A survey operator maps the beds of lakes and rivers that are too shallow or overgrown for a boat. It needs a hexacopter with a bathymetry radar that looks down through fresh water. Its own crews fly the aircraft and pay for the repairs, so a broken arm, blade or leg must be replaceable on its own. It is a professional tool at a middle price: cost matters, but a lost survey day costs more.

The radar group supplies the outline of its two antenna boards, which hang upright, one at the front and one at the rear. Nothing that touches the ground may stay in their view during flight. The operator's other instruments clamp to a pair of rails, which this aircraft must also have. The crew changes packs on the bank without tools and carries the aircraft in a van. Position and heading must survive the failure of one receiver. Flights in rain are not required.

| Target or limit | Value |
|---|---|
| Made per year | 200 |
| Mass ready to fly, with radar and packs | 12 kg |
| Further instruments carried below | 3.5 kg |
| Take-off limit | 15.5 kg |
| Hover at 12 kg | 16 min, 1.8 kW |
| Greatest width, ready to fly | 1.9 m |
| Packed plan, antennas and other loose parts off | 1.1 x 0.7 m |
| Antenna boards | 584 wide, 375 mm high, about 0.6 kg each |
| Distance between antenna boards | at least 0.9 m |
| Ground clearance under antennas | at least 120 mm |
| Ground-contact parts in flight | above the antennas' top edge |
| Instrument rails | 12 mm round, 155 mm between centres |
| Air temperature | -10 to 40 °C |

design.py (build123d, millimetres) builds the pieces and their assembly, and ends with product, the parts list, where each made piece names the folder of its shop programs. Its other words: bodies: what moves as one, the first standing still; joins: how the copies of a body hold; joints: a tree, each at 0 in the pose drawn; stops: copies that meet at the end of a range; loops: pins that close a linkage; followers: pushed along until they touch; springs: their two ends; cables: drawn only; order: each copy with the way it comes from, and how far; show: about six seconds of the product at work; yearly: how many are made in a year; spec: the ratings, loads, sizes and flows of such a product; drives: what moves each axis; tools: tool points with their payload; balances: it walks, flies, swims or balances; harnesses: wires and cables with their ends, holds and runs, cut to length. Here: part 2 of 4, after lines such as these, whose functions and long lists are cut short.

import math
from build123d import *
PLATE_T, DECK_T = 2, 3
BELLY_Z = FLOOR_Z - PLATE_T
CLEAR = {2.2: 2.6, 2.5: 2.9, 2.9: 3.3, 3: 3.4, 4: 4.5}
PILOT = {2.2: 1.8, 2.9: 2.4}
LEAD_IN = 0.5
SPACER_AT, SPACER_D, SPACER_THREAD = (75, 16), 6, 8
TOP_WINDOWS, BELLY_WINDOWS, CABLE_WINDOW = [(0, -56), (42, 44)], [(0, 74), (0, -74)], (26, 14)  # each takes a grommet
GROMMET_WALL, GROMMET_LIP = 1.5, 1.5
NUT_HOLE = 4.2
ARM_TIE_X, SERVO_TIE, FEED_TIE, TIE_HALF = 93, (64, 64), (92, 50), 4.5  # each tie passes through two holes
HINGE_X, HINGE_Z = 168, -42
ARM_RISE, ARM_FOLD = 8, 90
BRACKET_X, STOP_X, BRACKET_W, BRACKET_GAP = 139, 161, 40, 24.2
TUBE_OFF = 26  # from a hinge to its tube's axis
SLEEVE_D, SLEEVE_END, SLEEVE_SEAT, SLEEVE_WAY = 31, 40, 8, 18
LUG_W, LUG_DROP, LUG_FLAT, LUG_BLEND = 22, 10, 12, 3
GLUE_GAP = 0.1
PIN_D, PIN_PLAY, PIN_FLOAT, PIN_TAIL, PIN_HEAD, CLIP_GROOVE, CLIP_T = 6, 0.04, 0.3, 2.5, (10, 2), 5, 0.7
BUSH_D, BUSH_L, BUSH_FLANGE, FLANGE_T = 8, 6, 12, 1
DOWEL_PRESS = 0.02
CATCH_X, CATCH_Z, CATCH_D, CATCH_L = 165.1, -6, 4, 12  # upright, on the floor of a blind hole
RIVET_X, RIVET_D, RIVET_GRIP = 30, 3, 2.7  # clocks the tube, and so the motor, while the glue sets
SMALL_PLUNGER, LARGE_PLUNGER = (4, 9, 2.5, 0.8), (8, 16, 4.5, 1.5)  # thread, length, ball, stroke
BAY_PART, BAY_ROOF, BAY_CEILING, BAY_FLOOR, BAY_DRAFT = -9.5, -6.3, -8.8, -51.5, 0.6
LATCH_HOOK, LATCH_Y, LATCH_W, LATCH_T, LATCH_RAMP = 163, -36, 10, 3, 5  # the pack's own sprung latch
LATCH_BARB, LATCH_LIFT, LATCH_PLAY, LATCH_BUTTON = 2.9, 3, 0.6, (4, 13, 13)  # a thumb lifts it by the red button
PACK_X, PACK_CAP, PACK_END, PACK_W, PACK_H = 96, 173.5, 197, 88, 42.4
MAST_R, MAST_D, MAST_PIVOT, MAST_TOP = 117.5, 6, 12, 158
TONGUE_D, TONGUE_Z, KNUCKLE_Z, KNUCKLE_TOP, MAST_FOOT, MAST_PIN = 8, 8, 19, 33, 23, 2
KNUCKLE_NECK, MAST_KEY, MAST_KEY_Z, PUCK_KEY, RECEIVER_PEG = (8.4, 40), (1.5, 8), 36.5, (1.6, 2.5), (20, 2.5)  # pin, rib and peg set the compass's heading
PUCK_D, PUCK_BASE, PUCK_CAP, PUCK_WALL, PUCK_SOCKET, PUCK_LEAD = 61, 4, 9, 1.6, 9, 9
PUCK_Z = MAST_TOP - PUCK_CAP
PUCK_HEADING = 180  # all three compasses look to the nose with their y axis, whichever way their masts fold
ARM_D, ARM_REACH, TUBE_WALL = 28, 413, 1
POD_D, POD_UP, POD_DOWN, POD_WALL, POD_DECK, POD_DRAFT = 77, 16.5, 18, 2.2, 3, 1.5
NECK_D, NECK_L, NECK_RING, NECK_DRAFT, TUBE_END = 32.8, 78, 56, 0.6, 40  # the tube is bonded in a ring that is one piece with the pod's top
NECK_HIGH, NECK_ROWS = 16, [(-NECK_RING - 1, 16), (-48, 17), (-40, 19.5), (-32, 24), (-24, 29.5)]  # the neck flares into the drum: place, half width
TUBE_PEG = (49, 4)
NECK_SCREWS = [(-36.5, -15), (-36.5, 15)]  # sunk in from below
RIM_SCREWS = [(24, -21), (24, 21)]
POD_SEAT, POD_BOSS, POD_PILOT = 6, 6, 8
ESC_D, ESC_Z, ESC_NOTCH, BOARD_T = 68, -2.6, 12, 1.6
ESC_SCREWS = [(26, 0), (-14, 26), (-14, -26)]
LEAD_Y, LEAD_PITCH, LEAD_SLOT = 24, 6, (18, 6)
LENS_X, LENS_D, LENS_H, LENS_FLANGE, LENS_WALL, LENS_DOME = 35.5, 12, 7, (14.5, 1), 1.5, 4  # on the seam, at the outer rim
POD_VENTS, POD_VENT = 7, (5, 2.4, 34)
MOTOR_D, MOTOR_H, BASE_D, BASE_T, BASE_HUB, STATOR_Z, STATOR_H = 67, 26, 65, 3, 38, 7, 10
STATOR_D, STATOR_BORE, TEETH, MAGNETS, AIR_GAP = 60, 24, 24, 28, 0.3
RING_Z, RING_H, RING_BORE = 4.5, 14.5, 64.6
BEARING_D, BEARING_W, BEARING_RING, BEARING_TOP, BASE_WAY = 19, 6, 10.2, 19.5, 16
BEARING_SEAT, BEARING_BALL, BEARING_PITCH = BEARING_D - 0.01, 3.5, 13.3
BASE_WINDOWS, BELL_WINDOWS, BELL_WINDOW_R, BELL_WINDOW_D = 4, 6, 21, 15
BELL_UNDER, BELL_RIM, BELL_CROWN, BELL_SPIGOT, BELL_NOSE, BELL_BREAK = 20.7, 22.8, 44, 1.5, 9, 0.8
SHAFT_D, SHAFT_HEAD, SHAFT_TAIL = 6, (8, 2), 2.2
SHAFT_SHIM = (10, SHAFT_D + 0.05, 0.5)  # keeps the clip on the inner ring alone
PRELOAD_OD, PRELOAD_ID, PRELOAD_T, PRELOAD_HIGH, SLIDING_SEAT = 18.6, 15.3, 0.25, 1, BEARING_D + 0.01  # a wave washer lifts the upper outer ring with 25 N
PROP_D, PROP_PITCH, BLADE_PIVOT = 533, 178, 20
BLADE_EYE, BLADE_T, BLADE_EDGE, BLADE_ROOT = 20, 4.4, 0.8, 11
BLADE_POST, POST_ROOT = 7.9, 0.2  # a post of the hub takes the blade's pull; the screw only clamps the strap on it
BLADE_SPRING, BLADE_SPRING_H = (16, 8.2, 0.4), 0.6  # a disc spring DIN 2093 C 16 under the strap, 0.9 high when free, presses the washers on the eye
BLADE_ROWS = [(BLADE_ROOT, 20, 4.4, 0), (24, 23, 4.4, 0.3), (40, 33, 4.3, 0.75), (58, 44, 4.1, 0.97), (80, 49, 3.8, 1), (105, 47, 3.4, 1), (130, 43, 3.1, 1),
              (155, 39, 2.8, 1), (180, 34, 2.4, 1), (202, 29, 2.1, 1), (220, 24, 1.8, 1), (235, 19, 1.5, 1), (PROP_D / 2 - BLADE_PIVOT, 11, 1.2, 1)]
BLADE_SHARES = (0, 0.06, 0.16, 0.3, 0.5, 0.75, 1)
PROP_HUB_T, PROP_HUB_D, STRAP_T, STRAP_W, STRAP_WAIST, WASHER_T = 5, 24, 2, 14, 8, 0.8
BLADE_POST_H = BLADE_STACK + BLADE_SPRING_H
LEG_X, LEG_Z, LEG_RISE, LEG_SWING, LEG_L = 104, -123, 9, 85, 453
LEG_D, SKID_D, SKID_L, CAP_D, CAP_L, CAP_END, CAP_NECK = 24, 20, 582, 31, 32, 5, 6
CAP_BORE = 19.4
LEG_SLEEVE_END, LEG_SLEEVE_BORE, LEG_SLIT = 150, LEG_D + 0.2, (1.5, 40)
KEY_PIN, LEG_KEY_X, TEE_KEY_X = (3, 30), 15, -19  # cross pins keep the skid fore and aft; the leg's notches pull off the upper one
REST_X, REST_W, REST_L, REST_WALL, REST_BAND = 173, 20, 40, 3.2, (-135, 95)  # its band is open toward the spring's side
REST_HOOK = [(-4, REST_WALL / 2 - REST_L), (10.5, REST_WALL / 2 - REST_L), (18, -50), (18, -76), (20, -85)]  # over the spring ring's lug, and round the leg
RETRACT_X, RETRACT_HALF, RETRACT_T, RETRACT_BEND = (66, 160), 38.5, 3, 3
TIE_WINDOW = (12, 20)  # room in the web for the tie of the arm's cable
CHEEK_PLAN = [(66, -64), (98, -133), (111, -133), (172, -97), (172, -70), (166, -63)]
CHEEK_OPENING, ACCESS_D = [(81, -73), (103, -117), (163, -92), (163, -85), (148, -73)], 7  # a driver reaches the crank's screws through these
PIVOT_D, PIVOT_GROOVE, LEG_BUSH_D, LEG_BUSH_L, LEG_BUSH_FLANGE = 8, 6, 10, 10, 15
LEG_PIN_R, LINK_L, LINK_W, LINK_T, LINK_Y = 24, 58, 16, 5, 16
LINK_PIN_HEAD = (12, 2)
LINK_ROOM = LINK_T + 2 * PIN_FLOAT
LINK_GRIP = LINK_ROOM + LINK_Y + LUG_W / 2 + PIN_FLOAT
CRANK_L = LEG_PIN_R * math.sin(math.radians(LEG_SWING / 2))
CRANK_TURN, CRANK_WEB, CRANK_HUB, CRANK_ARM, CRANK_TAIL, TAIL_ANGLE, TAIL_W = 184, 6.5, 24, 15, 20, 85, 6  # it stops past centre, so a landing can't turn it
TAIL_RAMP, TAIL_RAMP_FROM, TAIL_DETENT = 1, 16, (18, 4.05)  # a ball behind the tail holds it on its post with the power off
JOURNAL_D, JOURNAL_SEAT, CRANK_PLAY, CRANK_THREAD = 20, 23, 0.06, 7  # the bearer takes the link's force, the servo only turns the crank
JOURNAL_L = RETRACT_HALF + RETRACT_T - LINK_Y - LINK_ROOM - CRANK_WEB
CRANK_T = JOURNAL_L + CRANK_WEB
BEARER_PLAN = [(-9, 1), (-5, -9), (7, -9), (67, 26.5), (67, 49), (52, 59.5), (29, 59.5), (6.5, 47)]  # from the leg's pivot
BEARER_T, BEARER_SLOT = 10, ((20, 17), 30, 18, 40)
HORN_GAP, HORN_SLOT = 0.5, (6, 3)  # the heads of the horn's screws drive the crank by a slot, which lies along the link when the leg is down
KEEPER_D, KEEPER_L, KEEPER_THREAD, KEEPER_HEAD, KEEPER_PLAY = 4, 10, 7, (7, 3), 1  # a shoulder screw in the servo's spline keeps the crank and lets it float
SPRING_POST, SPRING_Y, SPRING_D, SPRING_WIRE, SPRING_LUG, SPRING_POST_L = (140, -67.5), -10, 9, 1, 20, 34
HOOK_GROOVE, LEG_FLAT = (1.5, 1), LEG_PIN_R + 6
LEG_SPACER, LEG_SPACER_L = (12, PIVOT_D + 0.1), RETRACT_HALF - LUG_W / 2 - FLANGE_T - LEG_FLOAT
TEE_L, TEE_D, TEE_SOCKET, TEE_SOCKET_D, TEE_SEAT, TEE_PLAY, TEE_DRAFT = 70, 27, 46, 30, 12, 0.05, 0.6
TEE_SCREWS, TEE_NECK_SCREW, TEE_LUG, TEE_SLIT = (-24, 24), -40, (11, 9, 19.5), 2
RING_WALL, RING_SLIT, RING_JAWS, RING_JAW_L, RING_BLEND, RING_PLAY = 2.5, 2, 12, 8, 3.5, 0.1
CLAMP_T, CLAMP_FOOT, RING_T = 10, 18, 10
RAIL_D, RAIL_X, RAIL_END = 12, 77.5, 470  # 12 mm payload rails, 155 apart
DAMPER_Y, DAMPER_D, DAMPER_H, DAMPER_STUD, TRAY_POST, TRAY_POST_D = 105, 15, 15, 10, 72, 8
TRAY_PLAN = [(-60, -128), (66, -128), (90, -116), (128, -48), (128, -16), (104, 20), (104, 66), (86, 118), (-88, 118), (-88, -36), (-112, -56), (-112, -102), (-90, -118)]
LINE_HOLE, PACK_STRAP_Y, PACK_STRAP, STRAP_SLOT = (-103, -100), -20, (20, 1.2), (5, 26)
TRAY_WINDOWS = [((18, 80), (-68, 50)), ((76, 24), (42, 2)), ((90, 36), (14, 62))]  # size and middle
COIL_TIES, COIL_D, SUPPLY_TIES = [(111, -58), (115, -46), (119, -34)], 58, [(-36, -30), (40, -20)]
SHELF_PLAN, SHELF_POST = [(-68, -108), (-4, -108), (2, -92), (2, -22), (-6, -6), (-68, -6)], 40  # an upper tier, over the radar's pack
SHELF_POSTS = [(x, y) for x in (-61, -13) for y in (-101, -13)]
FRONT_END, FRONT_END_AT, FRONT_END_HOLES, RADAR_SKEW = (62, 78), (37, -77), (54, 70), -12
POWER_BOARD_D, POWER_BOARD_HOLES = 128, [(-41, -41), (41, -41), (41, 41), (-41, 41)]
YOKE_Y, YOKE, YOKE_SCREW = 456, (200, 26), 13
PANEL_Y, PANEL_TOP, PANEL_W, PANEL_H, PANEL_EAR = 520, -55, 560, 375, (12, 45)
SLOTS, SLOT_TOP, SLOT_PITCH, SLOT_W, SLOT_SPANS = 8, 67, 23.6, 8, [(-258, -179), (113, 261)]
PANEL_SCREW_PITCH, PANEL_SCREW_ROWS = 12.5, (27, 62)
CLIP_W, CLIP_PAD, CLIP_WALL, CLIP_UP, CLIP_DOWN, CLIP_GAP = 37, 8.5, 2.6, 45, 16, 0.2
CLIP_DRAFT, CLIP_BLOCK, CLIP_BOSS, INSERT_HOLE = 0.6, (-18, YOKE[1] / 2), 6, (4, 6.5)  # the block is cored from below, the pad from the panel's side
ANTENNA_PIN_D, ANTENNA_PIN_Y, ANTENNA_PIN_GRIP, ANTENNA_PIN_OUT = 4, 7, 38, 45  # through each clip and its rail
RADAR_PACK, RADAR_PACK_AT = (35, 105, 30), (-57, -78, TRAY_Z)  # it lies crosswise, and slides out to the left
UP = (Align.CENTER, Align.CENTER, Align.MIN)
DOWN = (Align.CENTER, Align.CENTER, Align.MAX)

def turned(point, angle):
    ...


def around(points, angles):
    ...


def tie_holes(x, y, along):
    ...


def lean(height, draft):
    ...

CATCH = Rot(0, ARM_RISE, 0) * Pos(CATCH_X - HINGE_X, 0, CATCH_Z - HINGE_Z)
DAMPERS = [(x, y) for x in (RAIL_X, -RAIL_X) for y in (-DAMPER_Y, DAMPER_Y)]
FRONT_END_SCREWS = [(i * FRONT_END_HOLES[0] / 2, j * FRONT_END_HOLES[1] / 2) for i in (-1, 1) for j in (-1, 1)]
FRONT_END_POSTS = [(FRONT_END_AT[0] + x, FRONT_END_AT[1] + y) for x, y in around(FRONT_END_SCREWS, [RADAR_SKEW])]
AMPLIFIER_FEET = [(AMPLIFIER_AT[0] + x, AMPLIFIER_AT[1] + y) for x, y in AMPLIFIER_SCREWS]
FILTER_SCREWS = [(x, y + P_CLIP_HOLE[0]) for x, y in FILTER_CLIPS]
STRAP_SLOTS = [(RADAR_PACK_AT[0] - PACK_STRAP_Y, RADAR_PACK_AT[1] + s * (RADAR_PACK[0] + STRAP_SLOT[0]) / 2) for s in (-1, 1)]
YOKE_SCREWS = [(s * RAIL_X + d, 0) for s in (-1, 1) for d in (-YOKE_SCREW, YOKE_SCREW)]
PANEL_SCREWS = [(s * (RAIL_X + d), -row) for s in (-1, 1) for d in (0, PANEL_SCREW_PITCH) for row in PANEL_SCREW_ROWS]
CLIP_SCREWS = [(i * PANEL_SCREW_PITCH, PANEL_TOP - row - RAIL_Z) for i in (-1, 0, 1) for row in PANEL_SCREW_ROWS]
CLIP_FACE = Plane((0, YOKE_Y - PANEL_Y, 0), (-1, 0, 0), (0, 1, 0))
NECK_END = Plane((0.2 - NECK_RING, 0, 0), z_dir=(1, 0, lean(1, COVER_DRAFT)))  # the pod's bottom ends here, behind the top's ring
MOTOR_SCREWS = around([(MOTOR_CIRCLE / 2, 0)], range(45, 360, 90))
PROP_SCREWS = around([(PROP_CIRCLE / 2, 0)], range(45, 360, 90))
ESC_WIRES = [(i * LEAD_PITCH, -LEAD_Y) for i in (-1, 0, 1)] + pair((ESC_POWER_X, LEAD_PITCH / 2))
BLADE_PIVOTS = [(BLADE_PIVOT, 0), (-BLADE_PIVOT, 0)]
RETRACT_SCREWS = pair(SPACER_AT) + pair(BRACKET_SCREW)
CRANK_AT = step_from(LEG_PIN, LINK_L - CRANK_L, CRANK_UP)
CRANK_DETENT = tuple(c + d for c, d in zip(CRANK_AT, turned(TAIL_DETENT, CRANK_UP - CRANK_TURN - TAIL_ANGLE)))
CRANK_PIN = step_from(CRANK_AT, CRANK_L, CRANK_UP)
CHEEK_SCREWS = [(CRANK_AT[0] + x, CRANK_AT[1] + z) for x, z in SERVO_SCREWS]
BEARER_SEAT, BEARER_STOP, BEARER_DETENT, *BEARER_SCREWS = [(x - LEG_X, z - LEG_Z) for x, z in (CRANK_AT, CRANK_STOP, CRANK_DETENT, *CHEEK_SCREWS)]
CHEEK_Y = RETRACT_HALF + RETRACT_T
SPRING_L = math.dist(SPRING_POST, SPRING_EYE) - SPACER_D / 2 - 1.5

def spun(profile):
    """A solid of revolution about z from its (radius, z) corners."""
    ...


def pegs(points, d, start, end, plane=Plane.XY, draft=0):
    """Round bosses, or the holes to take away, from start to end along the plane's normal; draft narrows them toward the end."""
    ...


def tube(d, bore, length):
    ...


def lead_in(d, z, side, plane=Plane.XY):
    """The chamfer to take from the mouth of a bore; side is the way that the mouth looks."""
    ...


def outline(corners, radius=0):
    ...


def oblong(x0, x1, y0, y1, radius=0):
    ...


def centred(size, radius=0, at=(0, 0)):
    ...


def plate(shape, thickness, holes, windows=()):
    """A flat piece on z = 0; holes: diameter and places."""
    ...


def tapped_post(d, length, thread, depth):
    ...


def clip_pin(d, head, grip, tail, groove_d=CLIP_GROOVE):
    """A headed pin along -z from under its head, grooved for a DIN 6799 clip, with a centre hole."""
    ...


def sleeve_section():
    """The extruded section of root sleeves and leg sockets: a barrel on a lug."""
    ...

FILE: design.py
def sleeve_side(rise, flat):
    """Seen along the pin: the end face and the flat under the lug stand square to the hub."""
    r, top = HINGE_X - STOP_X, TUBE_OFF + SLEEVE_D
    heel, sole, toe, crown, bend = around([(-r, 0), (0, -r), (flat, -r), (-r, top), turned((r, 0), 225)], [-rise])
    with BuildSketch(mode=Mode.PRIVATE) as side:
        with BuildLine():
            Polyline(sole, toe, (SLEEVE_END, TUBE_OFF - SLEEVE_D / 2 - 3), (SLEEVE_END, top), crown, heel)
            ThreePointArc(heel, bend, sole)
        make_face()
    return side.sketch


def hinged_sleeve(rise, flat, seat):
    with BuildPart(mode=Mode.PRIVATE) as sleeve:
        extrude(Plane.YZ * sleeve_section(), SLEEVE_END, both=True)
        extrude(Plane.XZ * sleeve_side(rise, flat), SLEEVE_D, both=True, mode=Mode.INTERSECT)
        add(pegs([(0, TUBE_OFF)], ARM_D + GLUE_GAP, SLEEVE_SEAT, SLEEVE_END, Plane.YZ), mode=Mode.SUBTRACT)
        add(Pos(0, 0, TUBE_OFF) * lead_in(ARM_D + GLUE_GAP, SLEEVE_END, 1, Plane.YZ), mode=Mode.SUBTRACT)
        add(pegs([(0, 0)], seat, -LUG_W, LUG_W, Plane.XZ), mode=Mode.SUBTRACT)
    return sleeve.part


def make_root_sleeve():
    with BuildPart() as sleeve:
        add(hinged_sleeve(ARM_RISE, LUG_FLAT, BUSH_D))
        add(pegs([(0, 0)], CATCH_D - DOWEL_PRESS, 0, CATCH_L, Plane(CATCH)), mode=Mode.SUBTRACT)
        add(pegs([(RIVET_X, TUBE_OFF)], RIVET_D + 0.1, -SLEEVE_D, 0, Plane.XZ), mode=Mode.SUBTRACT)
    return sleeve.part


def make_hinge_pin():
    return clip_pin(PIN_D - PIN_PLAY, PIN_HEAD, BRACKET_W + PIN_FLOAT, PIN_TAIL)


def pod_drum(height, edge, wall=0, deck=0):
    """Half of the pod's round body, from the seam up (or down) to height."""
    r, h = POD_D / 2 - wall, height - math.copysign(deck, height)
    with BuildPart(mode=Mode.PRIVATE) as drum:
        add(pegs([(0, 0)], 2 * r, 0, h, draft=POD_DRAFT))
        fillet(drum.edges().filter_by(GeomType.CIRCLE).sort_by(SortBy.RADIUS)[0], edge - wall)
    return drum.part


def pod_neck(profile, side):
    """Half of a solid of revolution about the tube's axis, from its (x, radius) corners."""
    with BuildPart(mode=Mode.PRIVATE) as neck:
        with BuildSketch():
            add(outline([(x, side * r) for x, r in [(profile[0][0], 0), *profile, (profile[-1][0], 0)]]))
        revolve(axis=Axis.X, revolution_arc=180)
    return neck.part


def pod_flare(side):
    """Half of the blend from the round neck into the drum."""
    with BuildPart(mode=Mode.PRIVATE) as flare:
        for x, half in NECK_ROWS:
            with BuildSketch(Plane((x, 0, 0), (0, side, 0), (1, 0, 0))):
                with BuildLine():
                    Bezier((half, 0), (half, 2 * NECK_HIGH), (-half, 2 * NECK_HIGH), (-half, 0), weights=[3, 1, 1, 3])  # half an ellipse
                    Line((-half, 0), (half, 0))
                make_face()
        loft()
    return flare.part


def neck_bore():
    """What the side core of the pod top's mould forms."""
    seat = (ARM_D + GLUE_GAP) / 2
    mouth = seat + lean(NECK_L - NECK_RING, NECK_DRAFT)
    return Plane.YZ.location * spun([(0, -NECK_RING), (seat, -NECK_RING), (mouth, LEAD_IN - NECK_L), (mouth + LEAD_IN, -NECK_L), (0, -NECK_L)])


def pod_half(height, edge, deck, bosses):
    side, seat, way = 1 if height > 0 else -1, (ARM_D + GLUE_GAP) / 2, ARM_D / 2 - 2
    with BuildPart(mode=Mode.PRIVATE) as room:
        add(pod_drum(height, edge, POD_WALL, deck))
        add(bosses, mode=Mode.SUBTRACT)
        add(pod_neck([(-NECK_L, seat), (-TUBE_END, seat), (0.3 - TUBE_END, way), (-25, way)], side))
    with BuildPart(mode=Mode.PRIVATE) as half:
        add(pod_drum(height, edge))
        add(pod_flare(side))
        add(room.part, mode=Mode.SUBTRACT)
        add(pod_neck([(LENS_X - 1, (LENS_D + GLUE_GAP) / 2), (POD_D, (LENS_D + GLUE_GAP) / 2)], side), mode=Mode.SUBTRACT)  # the lamp's window
    return half.part


def make_pod_top():
    with BuildPart() as ring:
        add(pegs([(0, 0)], NECK_D, -NECK_L, -NECK_RING, Plane.YZ))
        chamfer(ring.edges().filter_by(GeomType.CIRCLE).sort_by(Axis.X)[0], LEAD_IN)
        split(bisect_by=Plane((-NECK_RING, 0, 0), z_dir=(-1, 0, lean(1, POD_DRAFT))))
    with BuildPart() as top:
        add(pod_half(POD_UP, 4, POD_DECK, pegs(RIM_SCREWS, POD_BOSS, 0, POD_UP, draft=-0.6) + pegs(ESC_SCREWS, 5, ESC_Z, POD_UP, draft=-0.6)))
        add(pegs(ESC_SCREWS, 5, ESC_Z, 1, draft=-0.6))
        add(ring.part)
        add(neck_bore(), mode=Mode.SUBTRACT)
        add(pegs(NECK_SCREWS + RIM_SCREWS, PILOT[2.9], 0, POD_PILOT, draft=0.6) + pegs(ESC_SCREWS, PILOT[2.2], ESC_Z, 6, draft=0.6), mode=Mode.SUBTRACT)
        with BuildSketch(Plane.XY.offset(POD_UP)):
            Circle(7.5)
            with Locations(*MOTOR_SCREWS):
                Circle(CLEAR[4] / 2)
            with Locations((0, LEAD_Y), (0, -LEAD_Y)):  # for the motor's leads, and for air
                SlotOverall(*LEAD_SLOT)
        extrude(amount=-POD_DECK, mode=Mode.SUBTRACT)
    return top.part


def make_pod_bottom():
    pitch, width, length = POD_VENT
    with BuildPart() as bottom:
        add(pod_half(-POD_DOWN, 5, POD_WALL, pegs(NECK_SCREWS + RIM_SCREWS, 9.6, 0, -POD_DOWN, draft=-1)))
        split(bisect_by=NECK_END)
        add(pegs([(-TUBE_PEG[0], 0)], TUBE_PEG[1] - 0.1, -ARM_D / 2 - 1, 1.5 - ARM_D / 2, draft=1))  # keys the tube
        add(pegs(NECK_SCREWS + RIM_SCREWS, CLEAR[2.9], -POD_SEAT, 0), mode=Mode.SUBTRACT)
        add(pegs(NECK_SCREWS + RIM_SCREWS, 5.8, -POD_SEAT, -POD_DOWN, draft=-1), mode=Mode.SUBTRACT)
        with BuildSketch(Plane.XY.offset(-POD_DOWN)):
            with Locations((-pitch, 0)):
                with GridLocations(pitch, 0, POD_VENTS, 1):
                    SlotOverall(length, width, rotation=90)
        extrude(amount=POD_WALL, mode=Mode.SUBTRACT)
    return bottom.part


def lens_dome(wall, back):
    with BuildPart(mode=Mode.PRIVATE) as dome:
        add(pegs([(0, 0)], LENS_D - 2 * wall, back, wall - LENS_H, draft=1))
        fillet(dome.edges().filter_by(GeomType.CIRCLE).sort_by(Axis.Z)[0], LENS_DOME - wall)
    return dome.part


def make_lamp_lens():
    rim, back = LENS_FLANGE
    with BuildPart() as lens:
        Cylinder(rim / 2, back, align=UP)
        add(lens_dome(0, 0))
        add(lens_dome(LENS_WALL, back), mode=Mode.SUBTRACT)
    return lens.part


def motor_base_blank():
    seat, upper, way, post = BEARING_SEAT / 2, SLIDING_SEAT / 2, BASE_WAY / 2, STATOR_BORE / 2 - 0.02
    floor = BEARING_TOP - BEARING_W - PRELOAD_HIGH
    return spun([(seat + 0.3, 0), (BASE_D / 2 - 1, 0), (BASE_D / 2, 1), (BASE_D / 2, BASE_T), (BASE_HUB / 2, BASE_T), (BASE_HUB / 2, STATOR_Z), (post, STATOR_Z),
                 (post, BEARING_TOP - 0.4), (post - 0.4, BEARING_TOP), (upper + 0.3, BEARING_TOP), (upper, BEARING_TOP - 0.3), (upper, floor),
                 (way, floor), (way, BEARING_W), (seat, BEARING_W), (seat, 0.3)])


def make_motor_base():
    with BuildPart() as base:
        add(motor_base_blank())
        add(pegs(MOTOR_SCREWS, 4, 0, STATOR_Z), mode=Mode.SUBTRACT)
        with BuildSketch():
            with PolarLocations(LEAD_Y, BASE_WINDOWS):
                SlotOverall(LEAD_SLOT[0] + 4, LEAD_SLOT[1] + 1.5, rotation=90)
        extrude(amount=BASE_T, mode=Mode.SUBTRACT)
    return base.part


def motor_bell_blank():
    r, spigot, seat, bore = MOTOR_D / 2, RING_BORE / 2 - 0.02, RING_Z + RING_H, SHAFT_D / 2 - 0.015
    return spun([(bore, BEARING_TOP), (BELL_NOSE / 2, BEARING_TOP), (BELL_NOSE / 2, BELL_UNDER), (spigot - 1.5, BELL_UNDER), (spigot - 1.5, seat - BELL_SPIGOT),
                 (spigot - 0.3, seat - BELL_SPIGOT), (spigot, seat - BELL_SPIGOT + 0.3), (spigot, seat), (r, seat), (r, BELL_RIM - BELL_BREAK), (r - BELL_BREAK, BELL_RIM),
                 (BELL_CROWN / 2, MOTOR_H), (bore, MOTOR_H)])


def make_motor_bell():
    with BuildPart() as bell:
        add(motor_bell_blank())
        add(pegs(PROP_SCREWS, 3, BELL_UNDER, MOTOR_H), mode=Mode.SUBTRACT)
        with BuildSketch(Plane.XY.offset(BELL_UNDER)):
            with PolarLocations(BELL_WINDOW_R, BELL_WINDOWS):
                Circle(BELL_WINDOW_D / 2)
        extrude(amount=MOTOR_H, mode=Mode.SUBTRACT)
    return bell.part


def make_motor_shaft():
    return clip_pin(SHAFT_D, SHAFT_HEAD, MOTOR_H + SHAFT_SHIM[2], SHAFT_TAIL)


def blade_line(row, share, face, hand):
    """A point of a blade's section: share runs from the leading edge (0) to the trailing edge (1); face 1 is the back, -1 the belly, 0 between."""
    x, chord, thick, twist = row
    slope = twist * math.atan(PROP_PITCH / (2 * math.pi * (x + BLADE_PIVOT)))
    along = chord * (0.5 - 0.12 * twist - share)
    s = min(max(share, 0), 1)
    foil = BLADE_EDGE + (thick - BLADE_EDGE) * 3.4 * s ** 0.75 * (1 - s) ** 1.05
    full = max(1 - 2 * twist, 0)
    height = along * math.sin(slope) + 0.14 * twist * chord * share * (1 - share) + face * (full * thick + (1 - full) * foil) / 2
    return x, hand * along * math.cos(slope), height


def blade(hand):
    sections = []
    for row in BLADE_ROWS:
        back, belly = ([Vector(blade_line(row, s, face, hand)) for s in BLADE_SHARES] for face in (1, -1))
        sections.append(Face(Wire([Edge.make_spline(back, parameters=list(BLADE_SHARES)), Edge.make_line(back[-1], belly[-1]),
                                   Edge.make_spline(belly, parameters=list(BLADE_SHARES)), Edge.make_line(belly[0], back[0])])))
    with BuildPart() as wing:
        loft(sections)
        with BuildSketch():
            Circle(BLADE_EYE / 2)
            Rectangle(BLADE_ROOT, BLADE_EYE, align=(Align.MIN, Align.CENTER))
            Circle(BLADE_POST / 2 + 0.1, mode=Mode.SUBTRACT)
        extrude(amount=BLADE_T / 2, both=True)
    return wing.part


def make_blade_ccw():
    return blade(1)


def make_blade_cw():
    return blade(-1)


def make_propeller_hub():
    with BuildSketch() as shape:
        SlotCenterToCenter(2 * BLADE_PIVOT, STRAP_W)
        Circle(PROP_HUB_D / 2)
        fillet(shape.vertices().filter_by(lambda v: 1 < abs(v.X) < PROP_HUB_D / 2), 5)
    with BuildPart() as hub:
        add(plate(shape.sketch, PROP_HUB_T, [(SHAFT_HEAD[0] + 0.1, [(0, 0)]), (CLEAR[3], PROP_SCREWS)]))
        add(pegs(BLADE_PIVOTS, BLADE_POST, PROP_HUB_T, PROP_HUB_T + BLADE_POST_H))
        fillet(hub.edges().filter_by(GeomType.CIRCLE).filter_by(lambda e: abs(e.radius - BLADE_POST / 2) < 0.01).group_by(Axis.Z)[0], POST_ROOT)
        add(pegs(BLADE_PIVOTS, 4, 0, PROP_HUB_T + BLADE_POST_H), mode=Mode.SUBTRACT)
    return hub.part


def make_blade_strap():
    with BuildSketch() as shape:
        Rectangle(2 * BLADE_PIVOT, STRAP_WAIST)
        with Locations(*BLADE_PIVOTS):
            Circle(STRAP_W / 2)
        fillet(shape.vertices().filter_by(lambda v: abs(v.X) < BLADE_PIVOT), 6)
    return plate(shape.sketch, STRAP_T, [(4.3, BLADE_PIVOTS)])


# ---------------------------------------------------------------- split rings

def pinch_x(bore):
    return bore / 2 + RING_WALL + RING_JAW_L / 2 + 0.5


def split_ring(bore, thickness, stem=None):
    """A ring about z with its jaws toward +x; stem: the angle, length and width of a foot or lug."""
    reach = pinch_x(bore) + RING_JAW_L / 2
    with BuildPart(mode=Mode.PRIVATE) as ring:
        with BuildSketch() as shape:
            Circle(bore / 2 + RING_WALL)
            add(oblong(0, reach, -RING_JAWS / 2, RING_JAWS / 2, 1))
            if stem:
                add(oblong(0, stem[1], -stem[2] / 2, stem[2] / 2, 1), rotation=stem[0])
            fillet(shape.vertices().filter_by(lambda v: abs(math.hypot(v.X, v.Y) - bore / 2 - RING_WALL) < 0.01), RING_BLEND)
            Circle((bore + RING_PLAY) / 2, mode=Mode.SUBTRACT)
            Rectangle(reach, RING_SLIT, align=(Align.MIN, Align.CENTER), mode=Mode.SUBTRACT)
        extrude(amount=thickness / 2, both=True)
        add([lead_in(bore + RING_PLAY, s * thickness / 2, s) for s in (-1, 1)], mode=Mode.SUBTRACT)
        add(pegs([(pinch_x(bore), 0)], CLEAR[3], -RING_JAWS / 2, 0, Plane.XZ) + pegs([(pinch_x(bore), 0)], 3, 0, RING_JAWS / 2, Plane.XZ), mode=Mode.SUBTRACT)
    return ring.part


def make_rail_clamp():
    with BuildPart() as clamp:
        add(split_ring(RAIL_D, CLAMP_T, (180, CLAMP_FOOT, RING_JAWS)))
        add(pegs([(0, 0)], 4, -CLAMP_FOOT, 0, Plane.YZ), mode=Mode.SUBTRACT)
    return clamp.part


def make_leg_clamp():
    return split_ring(ARM_D, RING_T)


def make_spring_ring():
    with BuildPart() as ring:
        add(split_ring(LEG_D, RING_T, (180, SPRING_LUG + 4, 6)))
        add(pegs([(-SPRING_LUG, 0)], 3, -4, 4, Plane.XZ), mode=Mode.SUBTRACT)
    return ring.part


# ---------------------------------------------------------------- legs

def make_leg_rest():
    """The arm's tube runs along z; the raised leg lies below it, toward -y."""
    bore, (start, end) = (ARM_D + GLUE_GAP) / 2, REST_BAND
    with BuildSketch() as shape:
        with BuildLine():
            FilletPolyline(*REST_HOOK, radius=6)
            offset(amount=REST_WALL / 2)
        make_face()
        add(oblong(-REST_WALL / 2, REST_WALL / 2, REST_WALL / 2 - REST_L, -bore - 1))
        with BuildLine(mode=Mode.PRIVATE):
            band = CenterArc((0, 0), bore + RING_WALL / 2, start, end - start)
        SlotArc(band, RING_WALL)
        fillet(shape.vertices().filter_by(lambda v: abs(abs(v.X) - REST_WALL / 2) < 0.001 and v.Y < 0), 2)
    with BuildPart() as rest:
        extrude(shape.sketch, REST_W / 2, taper=0.6)
        mirror(about=Plane.XY)
    return rest.part


def cheek_holes(servo_side):
    """Diameter and (x, z) places of the holes in a cheek of the retract base."""
    cut = [(CLEAR[3], CHEEK_SCREWS), (LARGE_PLUNGER[0] + 1, [CRANK_DETENT])] if servo_side else [(CLEAR[3], [SPRING_POST]), (ACCESS_D, [CRANK_PIN])]
    return [*cut, (PIVOT_D, [(LEG_X, LEG_Z)])]


def cheek_window(servo_side):
    with BuildSketch(mode=Mode.PRIVATE) as window:
        if servo_side:
            with Locations(CRANK_AT):
                Circle(JOURNAL_D / 2 + 1)
        else:
            add(outline(CHEEK_OPENING, 4))
    return window.sketch


def tie_window():
    return centred(TIE_WINDOW, 4, (ARM_TIE_X, 0))


def cheek_outline():
    top = BELLY_Z - RETRACT_T - RETRACT_BEND
    return [(RETRACT_X[0], top), *CHEEK_PLAN, (RETRACT_X[1], CHEEK_PLAN[-1][1]), (RETRACT_X[1], top)]


def make_retract_base():
    bend = RETRACT_T + RETRACT_BEND
    with BuildPart() as base:
        with BuildSketch(Plane.YZ.offset(RETRACT_X[0])):
            add(oblong(-CHEEK_Y, CHEEK_Y, BELLY_Z - 40, BELLY_Z, bend))
            add(oblong(-RETRACT_HALF, RETRACT_HALF, BELLY_Z - 40, BELLY_Z - RETRACT_T, RETRACT_BEND), mode=Mode.SUBTRACT)
            add(oblong(-CHEEK_Y, CHEEK_Y, BELLY_Z - 40, BELLY_Z - bend), mode=Mode.SUBTRACT)
        extrude(amount=RETRACT_X[1] - RETRACT_X[0])
        for servo_side, y in ((True, CHEEK_Y), (False, -RETRACT_HALF)):
            add(Plane.XZ.offset(-y).location * plate(outline(cheek_outline()), RETRACT_T, cheek_holes(servo_side), [cheek_window(servo_side)]))
        add(pegs(RETRACT_SCREWS, CLEAR[3], BELLY_Z - RETRACT_T, BELLY_Z), mode=Mode.SUBTRACT)
        extrude(Plane.XY.offset(BELLY_Z) * tie_window(), -RETRACT_T, mode=Mode.SUBTRACT)
    return base.part


def make_leg_socket():
    with BuildPart() as socket:
        add(hinged_sleeve(0, LEG_FLAT, LEG_BUSH_D))
        add(pegs([(LEG_PIN_R, 0)], PIVOT_D, -LUG_W, LUG_W, Plane.XZ) + pegs([(LEG_KEY_X, TUBE_OFF)], KEY_PIN[0], -LUG_W, LUG_W, Plane.XZ), mode=Mode.SUBTRACT)
    return socket.part

def make_leg_pin():
    r, g, grip = (PIVOT_D - PIN_PLAY) / 2, PIVOT_GROOVE / 2, CHEEK_Y + PIN_FLOAT
    groove, end = grip + CLIP_T + 0.05, grip + PIN_TAIL
    half = [(r, grip), (g, grip), (g, groove), (r, groove), (r, end - 0.4), (r - 0.4, end), (0, end)]
    return spun([(x, -z) for x, z in half[::-1]] + half)


def make_link_pin():
    return clip_pin(PIVOT_D - PIN_PLAY, LINK_PIN_HEAD, LINK_GRIP, PIN_TAIL, PIVOT_GROOVE)


def make_leg_spacer():
    return tube(*LEG_SPACER, LEG_SPACER_L)


def make_bearer_spacer():
    return tube(*LEG_SPACER, LEG_SPACER_L - BEARER_T)


def make_leg_sleeve():
    length = LEG_SLEEVE_END - SLEEVE_SEAT
    with BuildPart() as sleeve:
        add(tube(ARM_D, LEG_SLEEVE_BORE, length))
        add([lead_in(LEG_SLEEVE_BORE, length, 1), *pegs([(0, LEG_KEY_X - SLEEVE_SEAT)], KEY_PIN[0] + 0.2, -ARM_D, ARM_D, Plane.XZ)], mode=Mode.SUBTRACT)
        with BuildSketch(Plane.XZ):
            with Locations((0, length)):
                SlotOverall(2 * LEG_SLIT[1], LEG_SLIT[0], rotation=90)
        extrude(amount=ARM_D, mode=Mode.SUBTRACT)
    return sleeve.part


def crank_outline():
    with BuildSketch(mode=Mode.PRIVATE) as shape:
        Circle(CRANK_HUB / 2)
        for length, width, angle in ((CRANK_L, CRANK_ARM, 0), (CRANK_TAIL, TAIL_W, -TAIL_ANGLE)):
            with Locations(turned((length / 2, 0), angle)):
                SlotCenterToCenter(length, width, rotation=angle)
        fillet(shape.vertices().filter_by(lambda v: abs(math.hypot(v.X, v.Y) - CRANK_HUB / 2) < 0.01), RING_BLEND)
    return shape.sketch


def make_retract_crank():
    tip = CRANK_T + LINK_ROOM
    with BuildPart() as crank:
        with Locations((0, 0, HORN_GAP)):
            Cylinder((JOURNAL_D - CRANK_PLAY) / 2, JOURNAL_L - HORN_GAP, align=UP)
            Box(JOURNAL_D, *HORN_SLOT, align=UP, mode=Mode.SUBTRACT)
        extrude(Plane.XY.offset(JOURNAL_L) * crank_outline(), CRANK_WEB)
        add(pegs([(CRANK_L, 0)], PIVOT_D - CRANK_PLAY, CRANK_T, tip))
        for s in (-1, 1):  # ramps for the detent's ball
            start = Rot(0, 0, -TAIL_ANGLE) * Pos(TAIL_RAMP_FROM, s * (TAIL_W / 2 + TAIL_RAMP), JOURNAL_L)
            add(start * spun([(0, 0), (2 * TAIL_RAMP, 0), (0, 2 * TAIL_RAMP)]), mode=Mode.SUBTRACT)
            extrude(start * (Plane.YZ * outline([(-2 * TAIL_RAMP, 0), (2 * TAIL_RAMP, 0), (0, 2 * TAIL_RAMP)])), CRANK_TAIL, mode=Mode.SUBTRACT)
        add(pegs([(CRANK_L, 0)], 3, tip - CRANK_THREAD, tip), mode=Mode.SUBTRACT)
        add(pegs([(0, 0)], KEEPER_D + KEEPER_PLAY, 0, KEEPER_L) + pegs([(0, 0)], KEEPER_HEAD[0] + KEEPER_PLAY, KEEPER_L, CRANK_T), mode=Mode.SUBTRACT)
    return crank.part


def make_crank_bearer():
    middle, length, width, angle = BEARER_SLOT
    with BuildSketch() as window:
        with Locations(middle):
            SlotOverall(length, width, rotation=angle)
    holes = [(PIVOT_D, [(0, 0)]), (JOURNAL_SEAT, [BEARER_SEAT]), (PIN_D - DOWEL_PRESS, [BEARER_STOP]), (3, BEARER_SCREWS), (LARGE_PLUNGER[0], [BEARER_DETENT])]
    return plate(outline(BEARER_PLAN, 5), BEARER_T, holes, [window.sketch])


def make_retract_link():
    with BuildSketch() as shape:
        with Locations((LINK_L / 2, 0)):
            SlotCenterToCenter(LINK_L, LINK_W)
    return plate(shape.sketch, LINK_T, [(LEG_BUSH_D, [(0, 0), (LINK_L, 0)])])


def make_spring_post():
    r, root = SPACER_D / 2, SPACER_D / 2 - HOOK_GROOVE[1]
    low, high = (RETRACT_HALF + SPRING_Y + s * HOOK_GROOVE[0] / 2 for s in (-1, 1))
    return spun([(1.5, 0), (r, 0), (r, low), (root, low), (root, high), (r, high), (r, SPRING_POST_L - 0.5), (r - 0.5, SPRING_POST_L),
                 (0, SPRING_POST_L), (0, SPACER_THREAD), (1.5, SPACER_THREAD)])


def make_leg_spring():
    return tube(SPRING_D, SPRING_D - 2 * SPRING_WIRE, SPRING_L)


def tee_bores():
    """What the three side cores of the tee's mould form, with stock to bore."""
    skid = [pegs([(0, 0)], SKID_D - 1, 0, s * TEE_L / 2, Plane.XZ, -TEE_DRAFT)[0] for s in (-1, 1)]
    seat, nose = (LEG_D - 1) / 2, SKID_D / 2 - 1.5
    leg = spun([(0, 0), (nose, 0), (seat - 1, TEE_SEAT), (seat, TEE_SEAT), (seat + lean(TEE_SOCKET - TEE_SEAT, TEE_DRAFT), TEE_SOCKET), (0, TEE_SOCKET)])
    return [*skid, Rot(0, -90, 0) * leg - skid]


def skid_tee_blank():
    """The skid runs along y, the leg comes from -x."""
    across, wide, out = TEE_LUG
    root = across + 2 * lean(out - 2.5, 1)
    with BuildPart(mode=Mode.PRIVATE) as tee:
        add(pegs([(0, 0)], TEE_D, -TEE_L / 2, TEE_L / 2, Plane.XZ))
        chamfer(tee.edges().filter_by(GeomType.CIRCLE), 1.5)
        add(Rot(0, -90, 0) * spun([(0, 0), (SKID_D / 2 + 1, 0), (TEE_SOCKET_D / 2, TEE_SEAT + 2), (TEE_SOCKET_D / 2, TEE_SOCKET), (0, TEE_SOCKET)]))
        with BuildSketch():
            add([centred((root, wide + 1), 1.5, (0, y)) for y in TEE_SCREWS] + [centred((wide + 1, root), 1.5, (TEE_NECK_SCREW, 0))])
        extrude(amount=out + wide / 2, taper=1)
        add(tee_bores(), mode=Mode.SUBTRACT)
        with BuildSketch():
            add([centred((TEE_SLIT, TEE_L)), oblong(-TEE_SOCKET, -20, -TEE_SLIT / 2, TEE_SLIT / 2)])
        extrude(amount=TEE_D, taper=-TEE_DRAFT, mode=Mode.SUBTRACT)
    return tee.part


def make_skid_tee():
    across, _, out = TEE_LUG
    with BuildPart() as tee:
        add(skid_tee_blank())
        add(pegs([(0, 0)], SKID_D, -TEE_L, TEE_L, Plane.XZ) + pegs([(0, 0)], LEG_D + TEE_PLAY, -TEE_SOCKET, -TEE_SEAT, Plane.YZ), mode=Mode.SUBTRACT)
        add(pegs([(y, out) for y in TEE_SCREWS], CLEAR[3], -across, across, Plane.YZ) + pegs([(TEE_NECK_SCREW, out)], CLEAR[3], -across, across, Plane.XZ), mode=Mode.SUBTRACT)
        add(pegs([(TEE_KEY_X, 0)], KEY_PIN[0], -TEE_D, TEE_D, Plane.XZ), mode=Mode.SUBTRACT)
    return tee.part


def make_skid_cap():
    r, bore = CAP_D / 2, CAP_BORE / 2
    with BuildPart() as cap:
        add(spun([(0, 0), (bore, 0), (bore, CAP_END - CAP_L), (r - 3, CAP_END - CAP_L), (r, CAP_END - CAP_L + CAP_NECK), (r - 0.4, CAP_END), (0, CAP_END)]))
        fillet(cap.edges().filter_by(GeomType.CIRCLE).sort_by(Axis.Z)[-1], 7)
    return cap.part


# ---------------------------------------------------------------- radar

def make_radar_tray():
    ties = [hole for place in (FEED_TIE, *COIL_TIES) for hole in tie_holes(*place, 90)] + [hole for place in SUPPLY_TIES for hole in tie_holes(*place, 0)]
    windows = [centred(size, 6, middle) for size, middle in TRAY_WINDOWS] + [centred(STRAP_SLOT[::-1], 2.2, p) for p in STRAP_SLOTS]
    return plate(outline(TRAY_PLAN, 10), DECK_T, [(CLEAR[4], DAMPERS), (CLEAR[3], [*FRONT_END_POSTS, *SHELF_POSTS, *ties, LINE_HOLE])], windows)


def make_radar_shelf():
    return plate(outline(SHELF_PLAN, 6), PLATE_T, [(CLEAR[3], SHELF_POSTS + AMPLIFIER_FEET), (CLEAR[4], FILTER_SCREWS)])


def make_tray_post():
    return tapped_post(TRAY_POST_D, TRAY_POST, 4, DAMPER_STUD + 1.5)


def make_yoke_bar():
    return plate(centred(YOKE, 5), DECK_T, [(CLEAR[3], YOKE_SCREWS)])


def clip_front():
    """A panel clip seen along its rail: the sides lean in from the underside."""
    wide, narrow = CLIP_W / 2 + lean(CLIP_DOWN - 3, CLIP_DRAFT), CLIP_W / 2 - lean(CLIP_UP + 3, CLIP_DRAFT)
    with BuildSketch(mode=Mode.PRIVATE) as front:
        Polygon((-wide, -CLIP_DOWN), (wide, -CLIP_DOWN), (narrow, CLIP_UP), (-narrow, CLIP_UP), align=None)
        fillet(front.vertices().group_by(Axis.Y)[-1], 6)
    return front.sketch


def clip_groove(wall=0):
    r = RAIL_D / 2 + 0.02 + wall
    mouth = r + lean(RAIL_D, 1)
    with BuildSketch(mode=Mode.PRIVATE) as groove:
        with BuildLine():
            ThreePointArc((-r, 0), (0, -r), (r, 0))
            Polyline((r, 0), (mouth, RAIL_D), (-mouth, RAIL_D), (-r, 0))
        make_face()
    return groove.sketch


def clip_pocket(plane, shape, depth):
    """Drafted, and rounded in its corners."""
    with BuildPart(mode=Mode.PRIVATE) as pocket:
        extrude(plane * shape, depth, taper=1)
        fillet(pocket.edges().filter_by(lambda e: plane.to_local_coords(e.center()).Z > 1), CLIP_WALL / 2)
    return pocket.part


def clip_hollow():
    """What the side core of a clip's mould forms: pockets round the screws' bosses, and the pilot holes."""
    half, lane, (lower, upper) = CLIP_W / 2 - CLIP_WALL, (PANEL_SCREW_PITCH - CLIP_BOSS) / 2, sorted({z for _, z in CLIP_SCREWS})
    levels = [(lower + CLIP_BOSS / 2, upper - CLIP_BOSS / 2), (upper + CLIP_BOSS / 2, CLIP_UP - CLIP_WALL)]
    with BuildPart(mode=Mode.PRIVATE) as hollow:
        for low, high in levels:
            add(clip_pocket(CLIP_FACE, oblong(-half, half, low, high, 3.5), CLIP_PAD - CLIP_WALL))
        for x in (-PANEL_SCREW_PITCH / 2, PANEL_SCREW_PITCH / 2):
            add(clip_pocket(CLIP_FACE, oblong(x - lane, x + lane, CLIP_WALL - CLIP_DOWN, upper + 2 * CLIP_BOSS, 2), CLIP_PAD - CLIP_WALL))
        add(pegs(CLIP_SCREWS, PILOT[2.9] + 0.05, 0, CLIP_PAD + 1, CLIP_FACE, CLIP_DRAFT))
    return hollow.part


def clip_room():
    """The hollow under the block: shallow under the rail's groove and the inserts' rib, deep in the four corners."""
    (far, near), top, half, sole = CLIP_BLOCK, RAIL_D / 2 - CLIP_GAP, CLIP_W / 2 - CLIP_WALL, Plane.XY.offset(-CLIP_DOWN)
    ends, flank, (rib, insert) = (far + CLIP_WALL, near - CLIP_WALL), RAIL_D / 2 + CLIP_WALL - lean(CLIP_DOWN, 1), INSERT_HOLE
    with BuildPart(mode=Mode.PRIVATE) as room:
        add(clip_pocket(sole, oblong(-half, half, *ends), CLIP_DOWN + top - insert - CLIP_WALL))
        extrude(Plane.XZ * clip_groove(CLIP_WALL), CLIP_W, both=True, mode=Mode.SUBTRACT)
        for across in ((-half, -flank), (flank, half)):
            for along in ((ends[0], -rib), (rib, ends[1])):
                add(clip_pocket(sole, oblong(*across, *along), CLIP_DOWN + top - CLIP_WALL))
    return room.part


def panel_clip_blank():
    """The rail lies along y through the origin, under the yoke bar; the panel stands toward -y."""
    face, (far, near), top = YOKE_Y - PANEL_Y, CLIP_BLOCK, RAIL_D / 2 - CLIP_GAP
    back, sole, half = face + CLIP_PAD, Plane.XY.offset(-CLIP_DOWN), CLIP_W / 2 - CLIP_WALL
    side = [(face, -CLIP_DOWN), (near, -CLIP_DOWN), (near - lean(CLIP_DOWN + top, 1), top), (far, top), (back, CLIP_UP / 2 - 3), (back - lean(CLIP_UP / 2, 1), CLIP_UP), (face, CLIP_UP)]
    with BuildPart() as clip:
        extrude(Plane.YZ * outline(side), CLIP_W, both=True)
        extrude(CLIP_FACE * clip_front(), near - face, mode=Mode.INTERSECT)
        extrude(sole * oblong(-half, half, back + 0.4, far - 0.4, 1.5), CLIP_DOWN + CLIP_UP / 2 - 3, taper=-CLIP_DRAFT, mode=Mode.SUBTRACT)  # leaves a rib at each side
        add(clip_room(), mode=Mode.SUBTRACT)
        groove = extrude(Plane.XZ * clip_groove(), CLIP_W, both=True, mode=Mode.PRIVATE)
        add(groove.split(Plane((0, YOKE_Y - RAIL_END, LEAD_IN - RAIL_D / 2), z_dir=(0, 1, lean(1, CLIP_DRAFT)))), mode=Mode.SUBTRACT)
        add(pegs([(-YOKE_SCREW, 0), (YOKE_SCREW, 0)], INSERT_HOLE[0], top - INSERT_HOLE[1], top), mode=Mode.SUBTRACT)
        add(clip_hollow(), mode=Mode.SUBTRACT)
    return clip.part


def make_panel_clip():
    blank = panel_clip_blank()
    with BuildPart() as clip:
        add(blank)
        add(pegs([(ANTENNA_PIN_Y, 0)], ANTENNA_PIN_D + 0.3, -CLIP_W, CLIP_W, Plane.YZ), mode=Mode.SUBTRACT)
    return clip.part


# ---------------------------------------------------------------- circuit boards

def make_antenna_panel():
    """The middle of the top edge is the origin."""
    half, (ear_w, ear_h) = PANEL_W / 2, PANEL_EAR
    side = [(half, 0), (half, ear_h - PANEL_H), (half + ear_w, ear_h - PANEL_H), (half + ear_w, -PANEL_H)]
    with BuildSketch() as slots:
        for x0, x1 in SLOT_SPANS:
            with Locations(*[((x0 + x1) / 2, -SLOT_TOP - i * SLOT_PITCH) for i in range(SLOTS)]):
                SlotOverall(x1 - x0, SLOT_W)
    return plate(outline(side + [(-x, y) for x, y in side[::-1]], 1.5), BOARD_T, [(CLEAR[3], PANEL_SCREWS)], [slots.sketch])


def make_speed_controller():
    with BuildSketch() as shape:
        Circle(ESC_D / 2)
        with Locations(*RIM_SCREWS):
            Circle(ESC_NOTCH / 2, mode=Mode.SUBTRACT)
    return plate(shape.sketch, BOARD_T, [(2.7, ESC_SCREWS), (2.15, ESC_WIRES)])


def make_distribution_board():
    with BuildSketch() as shape:
        Circle(POWER_BOARD_D / 2)
    return plate(shape.sketch, BOARD_T, [(3.2, POWER_BOARD_HOLES)])


def make_radar_front_end():
    return plate(centred(FRONT_END, 3), BOARD_T, [(3.2, FRONT_END_SCREWS)])


# ---------------------------------------------------------------- bought parts

def screw(kind, d, length):
    head, high, key = {("button", 2.5): (4.7, 1.4, 1.5), ("button", 3): (5.7, 1.65, 2), ("button", 4): (7.6, 2.2, 2.5), ("cap", 3): (5.5, 3, 2.5),
                       ("tapping", 2.2): (4.2, 1.8, 1.5), ("tapping", 2.9): (5.5, 2.4, 2)}[kind, d]
    tip, point = (0.1 * d, 0.8 * d) if kind == "tapping" else (0.38 * d, 0.12 * d)
    rim, crown = {"button": (0.15, 0.22), "cap": (0.9, 0.45), "tapping": (0.55, 0.33)}[kind]
    with BuildPart() as bolt:
        with BuildSketch(Plane.XZ):
            with BuildLine():
                Polyline((crown * head, high), (0, high), (0, -length), (tip, -length), (d / 2, point - length), (d / 2, 0), (head / 2, 0), (head / 2, rim * high))
                RadiusArc((crown * head, high), (head / 2, rim * high), head / 2)
            make_face()
        revolve(axis=Axis.Z)
        with BuildSketch(Plane.XY.offset(high)):
            RegularPolygon(key / 2, 6, major_radius=False)
        extrude(amount=-0.55 * high, mode=Mode.SUBTRACT)
    return bolt.part


def shoulder_screw(d, length, thread, thread_l, head, high):
    with BuildPart() as bolt:
        add(spun([(0, -thread_l), (thread / 2, -thread_l), (thread / 2, 0), (d / 2, 0), (d / 2, length), (head / 2, length), (head / 2, length + high), (0, length + high)]))
        with BuildSketch(Plane.XY.offset(length + high)):
            RegularPolygon(1, 6, major_radius=False)
        extrude(amount=-high / 2, mode=Mode.SUBTRACT)
    return bolt.part


def hexagon(flats, length, thread, stud=0):
    """A nut or standoff on z = 0; a stud stands on its top."""
    with BuildPart() as nut:
        with BuildSketch():
            RegularPolygon(flats / 2, 6, major_radius=False)
        extrude(amount=length)
        if stud:
            add(pegs([(0, 0)], thread, length, length + stud))
        add(pegs([(0, 0)], thread, 0, SPACER_THREAD if stud else length), mode=Mode.SUBTRACT)
    return nut.part


def make_lock_nut(d=3):
    flats, body, high = {3: (5.5, 2.4, 4), 4: (7, 2.9, 5)}[d]
    with BuildPart() as nut:
        add(hexagon(flats, body, d))
        add(spun([(d / 2, body), (flats / 2 - 0.15, body), (flats / 2 - 0.55, high), (d / 2, high)]))
    return nut.part


def make_shelf_post():
    with BuildPart() as post:
        with BuildSketch():
            RegularPolygon(5.5 / 2, 6, major_radius=False)
        extrude(amount=SHELF_POST)
        add(pegs([(0, 0)], 3, 0, SPACER_THREAD) + pegs([(0, 0)], 3, SHELF_POST - SPACER_THREAD, SHELF_POST), mode=Mode.SUBTRACT)
    return post.part


def make_press_nut():
    return spun([(1.25, -1.5), (NUT_HOLE / 2, -1.5), (NUT_HOLE / 2, 0), (2.8, 0), (2.8, 1.5), (1.25, 1.5)])


def dowel(d, length):
    r, c = d / 2, d / 10
    return spun([(0, 0), (r - c, 0), (r, c), (r, length - c), (r - c, length), (0, length)])


def spring_pin(d, length):
    """Slotted, as it sits in its hole; the origin is its middle."""
    r, bore, end, c = d / 2, 0.3 * d, length / 2, d / 10
    with BuildPart() as pin:
        add(spun([(bore, -end), (r - c, -end), (r, 2 * c - end), (r, end - 2 * c), (r - c, end), (bore, end)]))
        extrude(oblong(-c / 2, c / 2, -d, 0), end, both=True, mode=Mode.SUBTRACT)
    return pin.part


def plunger_body(d, length, ball, stroke):
    """Its nose lies on z = 0."""
    with BuildPart() as body:
        Cylinder(d / 2, length, align=DOWN)
        chamfer(body.edges().filter_by(GeomType.CIRCLE), 0.08 * d)
        Cylinder(ball / 2 + 0.02, ball + stroke, align=DOWN, mode=Mode.SUBTRACT)
        extrude(Plane.XY.offset(-length) * centred((d, 0.15 * d)), 0.18 * d, mode=Mode.SUBTRACT)
    return body.part


def plunger_ball(ball, stroke):
    with BuildPart() as nose:
        with Locations((0, 0, stroke - ball / 2)):
            Sphere(ball / 2)
    return nose.part


def make_bearing_inner_ring():
    with BuildPart() as ring:
        add(tube(BEARING_RING, SHAFT_D, BEARING_W))
        with Locations((0, 0, BEARING_W / 2)):
            Torus(BEARING_PITCH / 2, BEARING_BALL / 2 + 0.03, mode=Mode.SUBTRACT)
    return ring.part


def make_bearing_outer_ring():
    """Balls and shields are drawn as one with it"""
    with BuildPart() as ring:
        add(tube(BEARING_D, BEARING_RING + 0.06, BEARING_W))
        with Locations((0, 0, BEARING_W / 2)):
            Torus(BEARING_PITCH / 2, BEARING_BALL / 2)
    return ring.part


def preload_wave(radius):
    turns = [math.radians(10 * i) for i in range(36)]
    wave = (PRELOAD_HIGH - PRELOAD_T) / 2
    return Edge.make_spline([(radius * math.cos(a), radius * math.sin(a), wave + wave * math.cos(3 * a)) for a in turns], periodic=True)


def make_preload_washer():
    with BuildPart() as washer:
        sheet = Face.make_surface_from_curves(preload_wave(PRELOAD_ID / 2), preload_wave(PRELOAD_OD / 2))
        extrude(sheet, amount=PRELOAD_T, dir=(0, 0, 1))
    return washer.part


def make_blade_spring():
    """As fitted; its rim lies on z = 0."""
    outside, bore, thick = BLADE_SPRING
    return spun([(outside / 2, 0), (outside / 2, thick), (bore / 2, BLADE_SPRING_H), (bore / 2, BLADE_SPRING_H - thick)])


def make_arm_rivet():
    """As set; the head lies on z = 0."""
    r, grip = RIVET_D / 2, -RIVET_GRIP
    return spun([(0.9, 1.2), (2, 1), (3.1, 0.4), (3.1, 0), (r, 0), (r, grip), (2.1, grip), (2.1, grip - 1), (r, grip - 2), (0, grip - 2), (0, -1), (0.9, -1)])


def make_antenna_pin():
    """Its knob seats on z = 0; the sprung ball is drawn pressed in"""
    r, tip = ANTENNA_PIN_D / 2, -ANTENNA_PIN_GRIP - 5
    return spun([(0, tip), (r - 0.6, tip), (r, tip + 0.6), (r, 0), (3.5, 0), (3.5, 1.5), (2.5, 2.5), (2.5, 5), (4.5, 6.5), (4.5, 8), (0, 8)])


def retaining_clip(groove, outside):
    with BuildPart() as clip:
        add(tube(outside, groove, CLIP_T))
        extrude(oblong(0, outside, -0.42 * groove, 0.42 * groove), CLIP_T, mode=Mode.SUBTRACT)
    return clip.part


def flanged_bush(bore, d, length, flange):
    end = FLANGE_T - length
    return spun([(bore / 2, end), (d / 2 - 0.3, end), (d / 2, end + 0.5), (d / 2, 0), (flange / 2, 0), (flange / 2, FLANGE_T), (bore / 2, FLANGE_T)])


def make_grommet():
    """The middle of the plate's thickness is the origin."""
    def oval(grow):
        with BuildSketch(mode=Mode.PRIVATE) as shape:
            SlotOverall(*(size + 2 * grow for size in CABLE_WINDOW))
        return shape.sketch

    with BuildPart() as grommet:
        extrude(oval(0), PLATE_T / 2, both=True)
        for s in (1, -1):
            extrude(Plane.XY.offset(s * PLATE_T / 2) * oval(GROMMET_LIP), s * GROMMET_WALL)
        extrude(oval(-GROMMET_WALL), PLATE_T + GROMMET_WALL, both=True, mode=Mode.SUBTRACT)
    return grommet.part


def make_pack_strap():
    """Round the radar's pack and the web between the tray's two slots."""
    width, thick = PACK_STRAP
    inside = oblong(-RADAR_PACK[0] / 2, RADAR_PACK[0] / 2, -DECK_T, RADAR_PACK[2])
    with BuildPart() as strap:
        with BuildSketch(Plane.XZ):
            add(inside)
            offset(amount=thick)
            add(inside, mode=Mode.SUBTRACT)
        extrude(amount=width / 2, both=True)
    return strap.part


def make_arm_tube():
    with BuildPart() as arm:
        add(tube(ARM_D, ARM_D - 2 * TUBE_WALL, ARM_REACH - TUBE_END - SLEEVE_SEAT))
        add(pegs([(0, ARM_REACH - SLEEVE_SEAT - TUBE_PEG[0])], TUBE_PEG[1], 0, ARM_D, Plane.YZ), mode=Mode.SUBTRACT)
        add(pegs([(0, RIVET_X - SLEEVE_SEAT)], RIVET_D + 0.1, -ARM_D, 0, Plane.XZ), mode=Mode.SUBTRACT)
    return arm.part


def make_leg_tube():
    notch = LEG_KEY_X - SLEEVE_SEAT + KEY_PIN[0]
    with BuildPart() as leg:
        add(tube(LEG_D, LEG_D - 2 * TUBE_WALL, LEG_L - TEE_SEAT - SLEEVE_SEAT))
        with BuildSketch(Plane.XZ):
            SlotOverall(2 * notch, KEY_PIN[0] + 0.2, rotation=90)
            with Locations((0, LEG_L + TEE_KEY_X - SLEEVE_SEAT)):
                Circle(KEY_PIN[0] / 2 + 0.1)
        extrude(amount=LEG_D, both=True, mode=Mode.SUBTRACT)
    return leg.part


def make_mast_tube(foot_angle=PUCK_HEADING):
    """The notch for the puck's rib is turned against the pin's hole, to make up for the angle of the mast's foot."""
    length = PUCK_Z - PUCK_BASE - MAST_FOOT
    with BuildPart() as mast:
        add(tube(MAST_D, MAST_D - 2 * TUBE_WALL, length))
        with BuildSketch(Plane.XZ.rotated((0, 0, PUCK_HEADING - foot_angle))):
            add(centred((PUCK_KEY[0] + GLUE_GAP, 2 * PUCK_KEY[1] + 1), at=(0, length)))
        extrude(amount=MAST_D, both=True, mode=Mode.SUBTRACT)
        with BuildSketch(Plane.XZ):
            with Locations((0, MAST_KEY_Z - MAST_FOOT)):
                Circle((MAST_KEY[0] + GLUE_GAP) / 2)
        extrude(amount=MAST_D, both=True, mode=Mode.SUBTRACT)
    return mast.part


def make_payload_rail():
    with BuildPart() as rail:
        add(tube(RAIL_D, RAIL_D - 2 * TUBE_WALL, 2 * RAIL_END))
        chamfer(rail.edges().filter_by(GeomType.CIRCLE).group_by(SortBy.RADIUS)[-1], LEAD_IN)
        add(pegs([(0, RAIL_END + s * (YOKE_Y - ANTENNA_PIN_Y)) for s in (-1, 1)], ANTENNA_PIN_D + 0.3, -RAIL_D, RAIL_D, Plane.YZ), mode=Mode.SUBTRACT)
    return rail.part


def make_motor_stator():
    with BuildPart() as stator:
        with BuildSketch(Plane.XY.offset(STATOR_Z)):
            Circle(STATOR_D / 2)
            Circle(STATOR_D / 2 - 1.4, mode=Mode.SUBTRACT)
            with PolarLocations(STATOR_D / 2, TEETH, 180 / TEETH):
                Rectangle(5, 1.6, mode=Mode.SUBTRACT)
            with PolarLocations(LEAD_Y, TEETH):
                Rectangle(11, 2.4)
            Circle(BASE_HUB / 2)
            Circle(STATOR_BORE / 2, mode=Mode.SUBTRACT)
        extrude(amount=STATOR_H)
        coil = extrude(Plane.YZ.offset(LEAD_Y - 4) * centred((4.8, STATOR_H + 4.4), 2, (0, STATOR_Z + STATOR_H / 2)), 8, mode=Mode.PRIVATE)
        with PolarLocations(0, TEETH):
            add(coil)
    return stator.part


def make_motor_rotor():
    with BuildPart() as rotor:
        with BuildSketch(Plane.XY.offset(RING_Z)):
            Circle(MOTOR_D / 2)
            Circle(RING_BORE / 2, mode=Mode.SUBTRACT)
        extrude(amount=RING_H)
        with BuildSketch(Plane.XY.offset(STATOR_Z)):
            Circle(RING_BORE / 2)
            Circle(STATOR_D / 2 + AIR_GAP, mode=Mode.SUBTRACT)
            with PolarLocations(RING_BORE / 2, MAGNETS):
                Rectangle(6, 1.4, mode=Mode.SUBTRACT)
        extrude(amount=STATOR_H)
    return rotor.part


def pack_latch(play=0, lift=0):
    """The latch's bar, barb and button; with play and lift, the room that it moves in."""
    (thick, wide, high), tail, top = LATCH_BUTTON, LATCH_HOOK - LATCH_RAMP, BAY_FLOOR + LATCH_T + lift
    side = [(tail - play, top), (tail - play, BAY_FLOOR), (LATCH_HOOK - 0.5, BAY_FLOOR - LATCH_BARB), (LATCH_HOOK + play, BAY_FLOOR - LATCH_BARB), (LATCH_HOOK + play, BAY_FLOOR),
            (PACK_END, BAY_FLOOR), (PACK_END, top)]
    with BuildPart(mode=Mode.PRIVATE) as latch:
        extrude(Plane.XZ.offset(-LATCH_Y) * outline(side), LATCH_W / 2 + play, both=True)
        extrude(Plane.YZ.offset(PACK_END) * oblong(LATCH_Y - wide / 2 - play, LATCH_Y + wide / 2 + play, BAY_FLOOR + 1, BAY_FLOOR + 1 + high + lift, 1.4), thick / 2 + play, both=True)
    return latch.part


def make_battery_latch():
    return pack_latch()
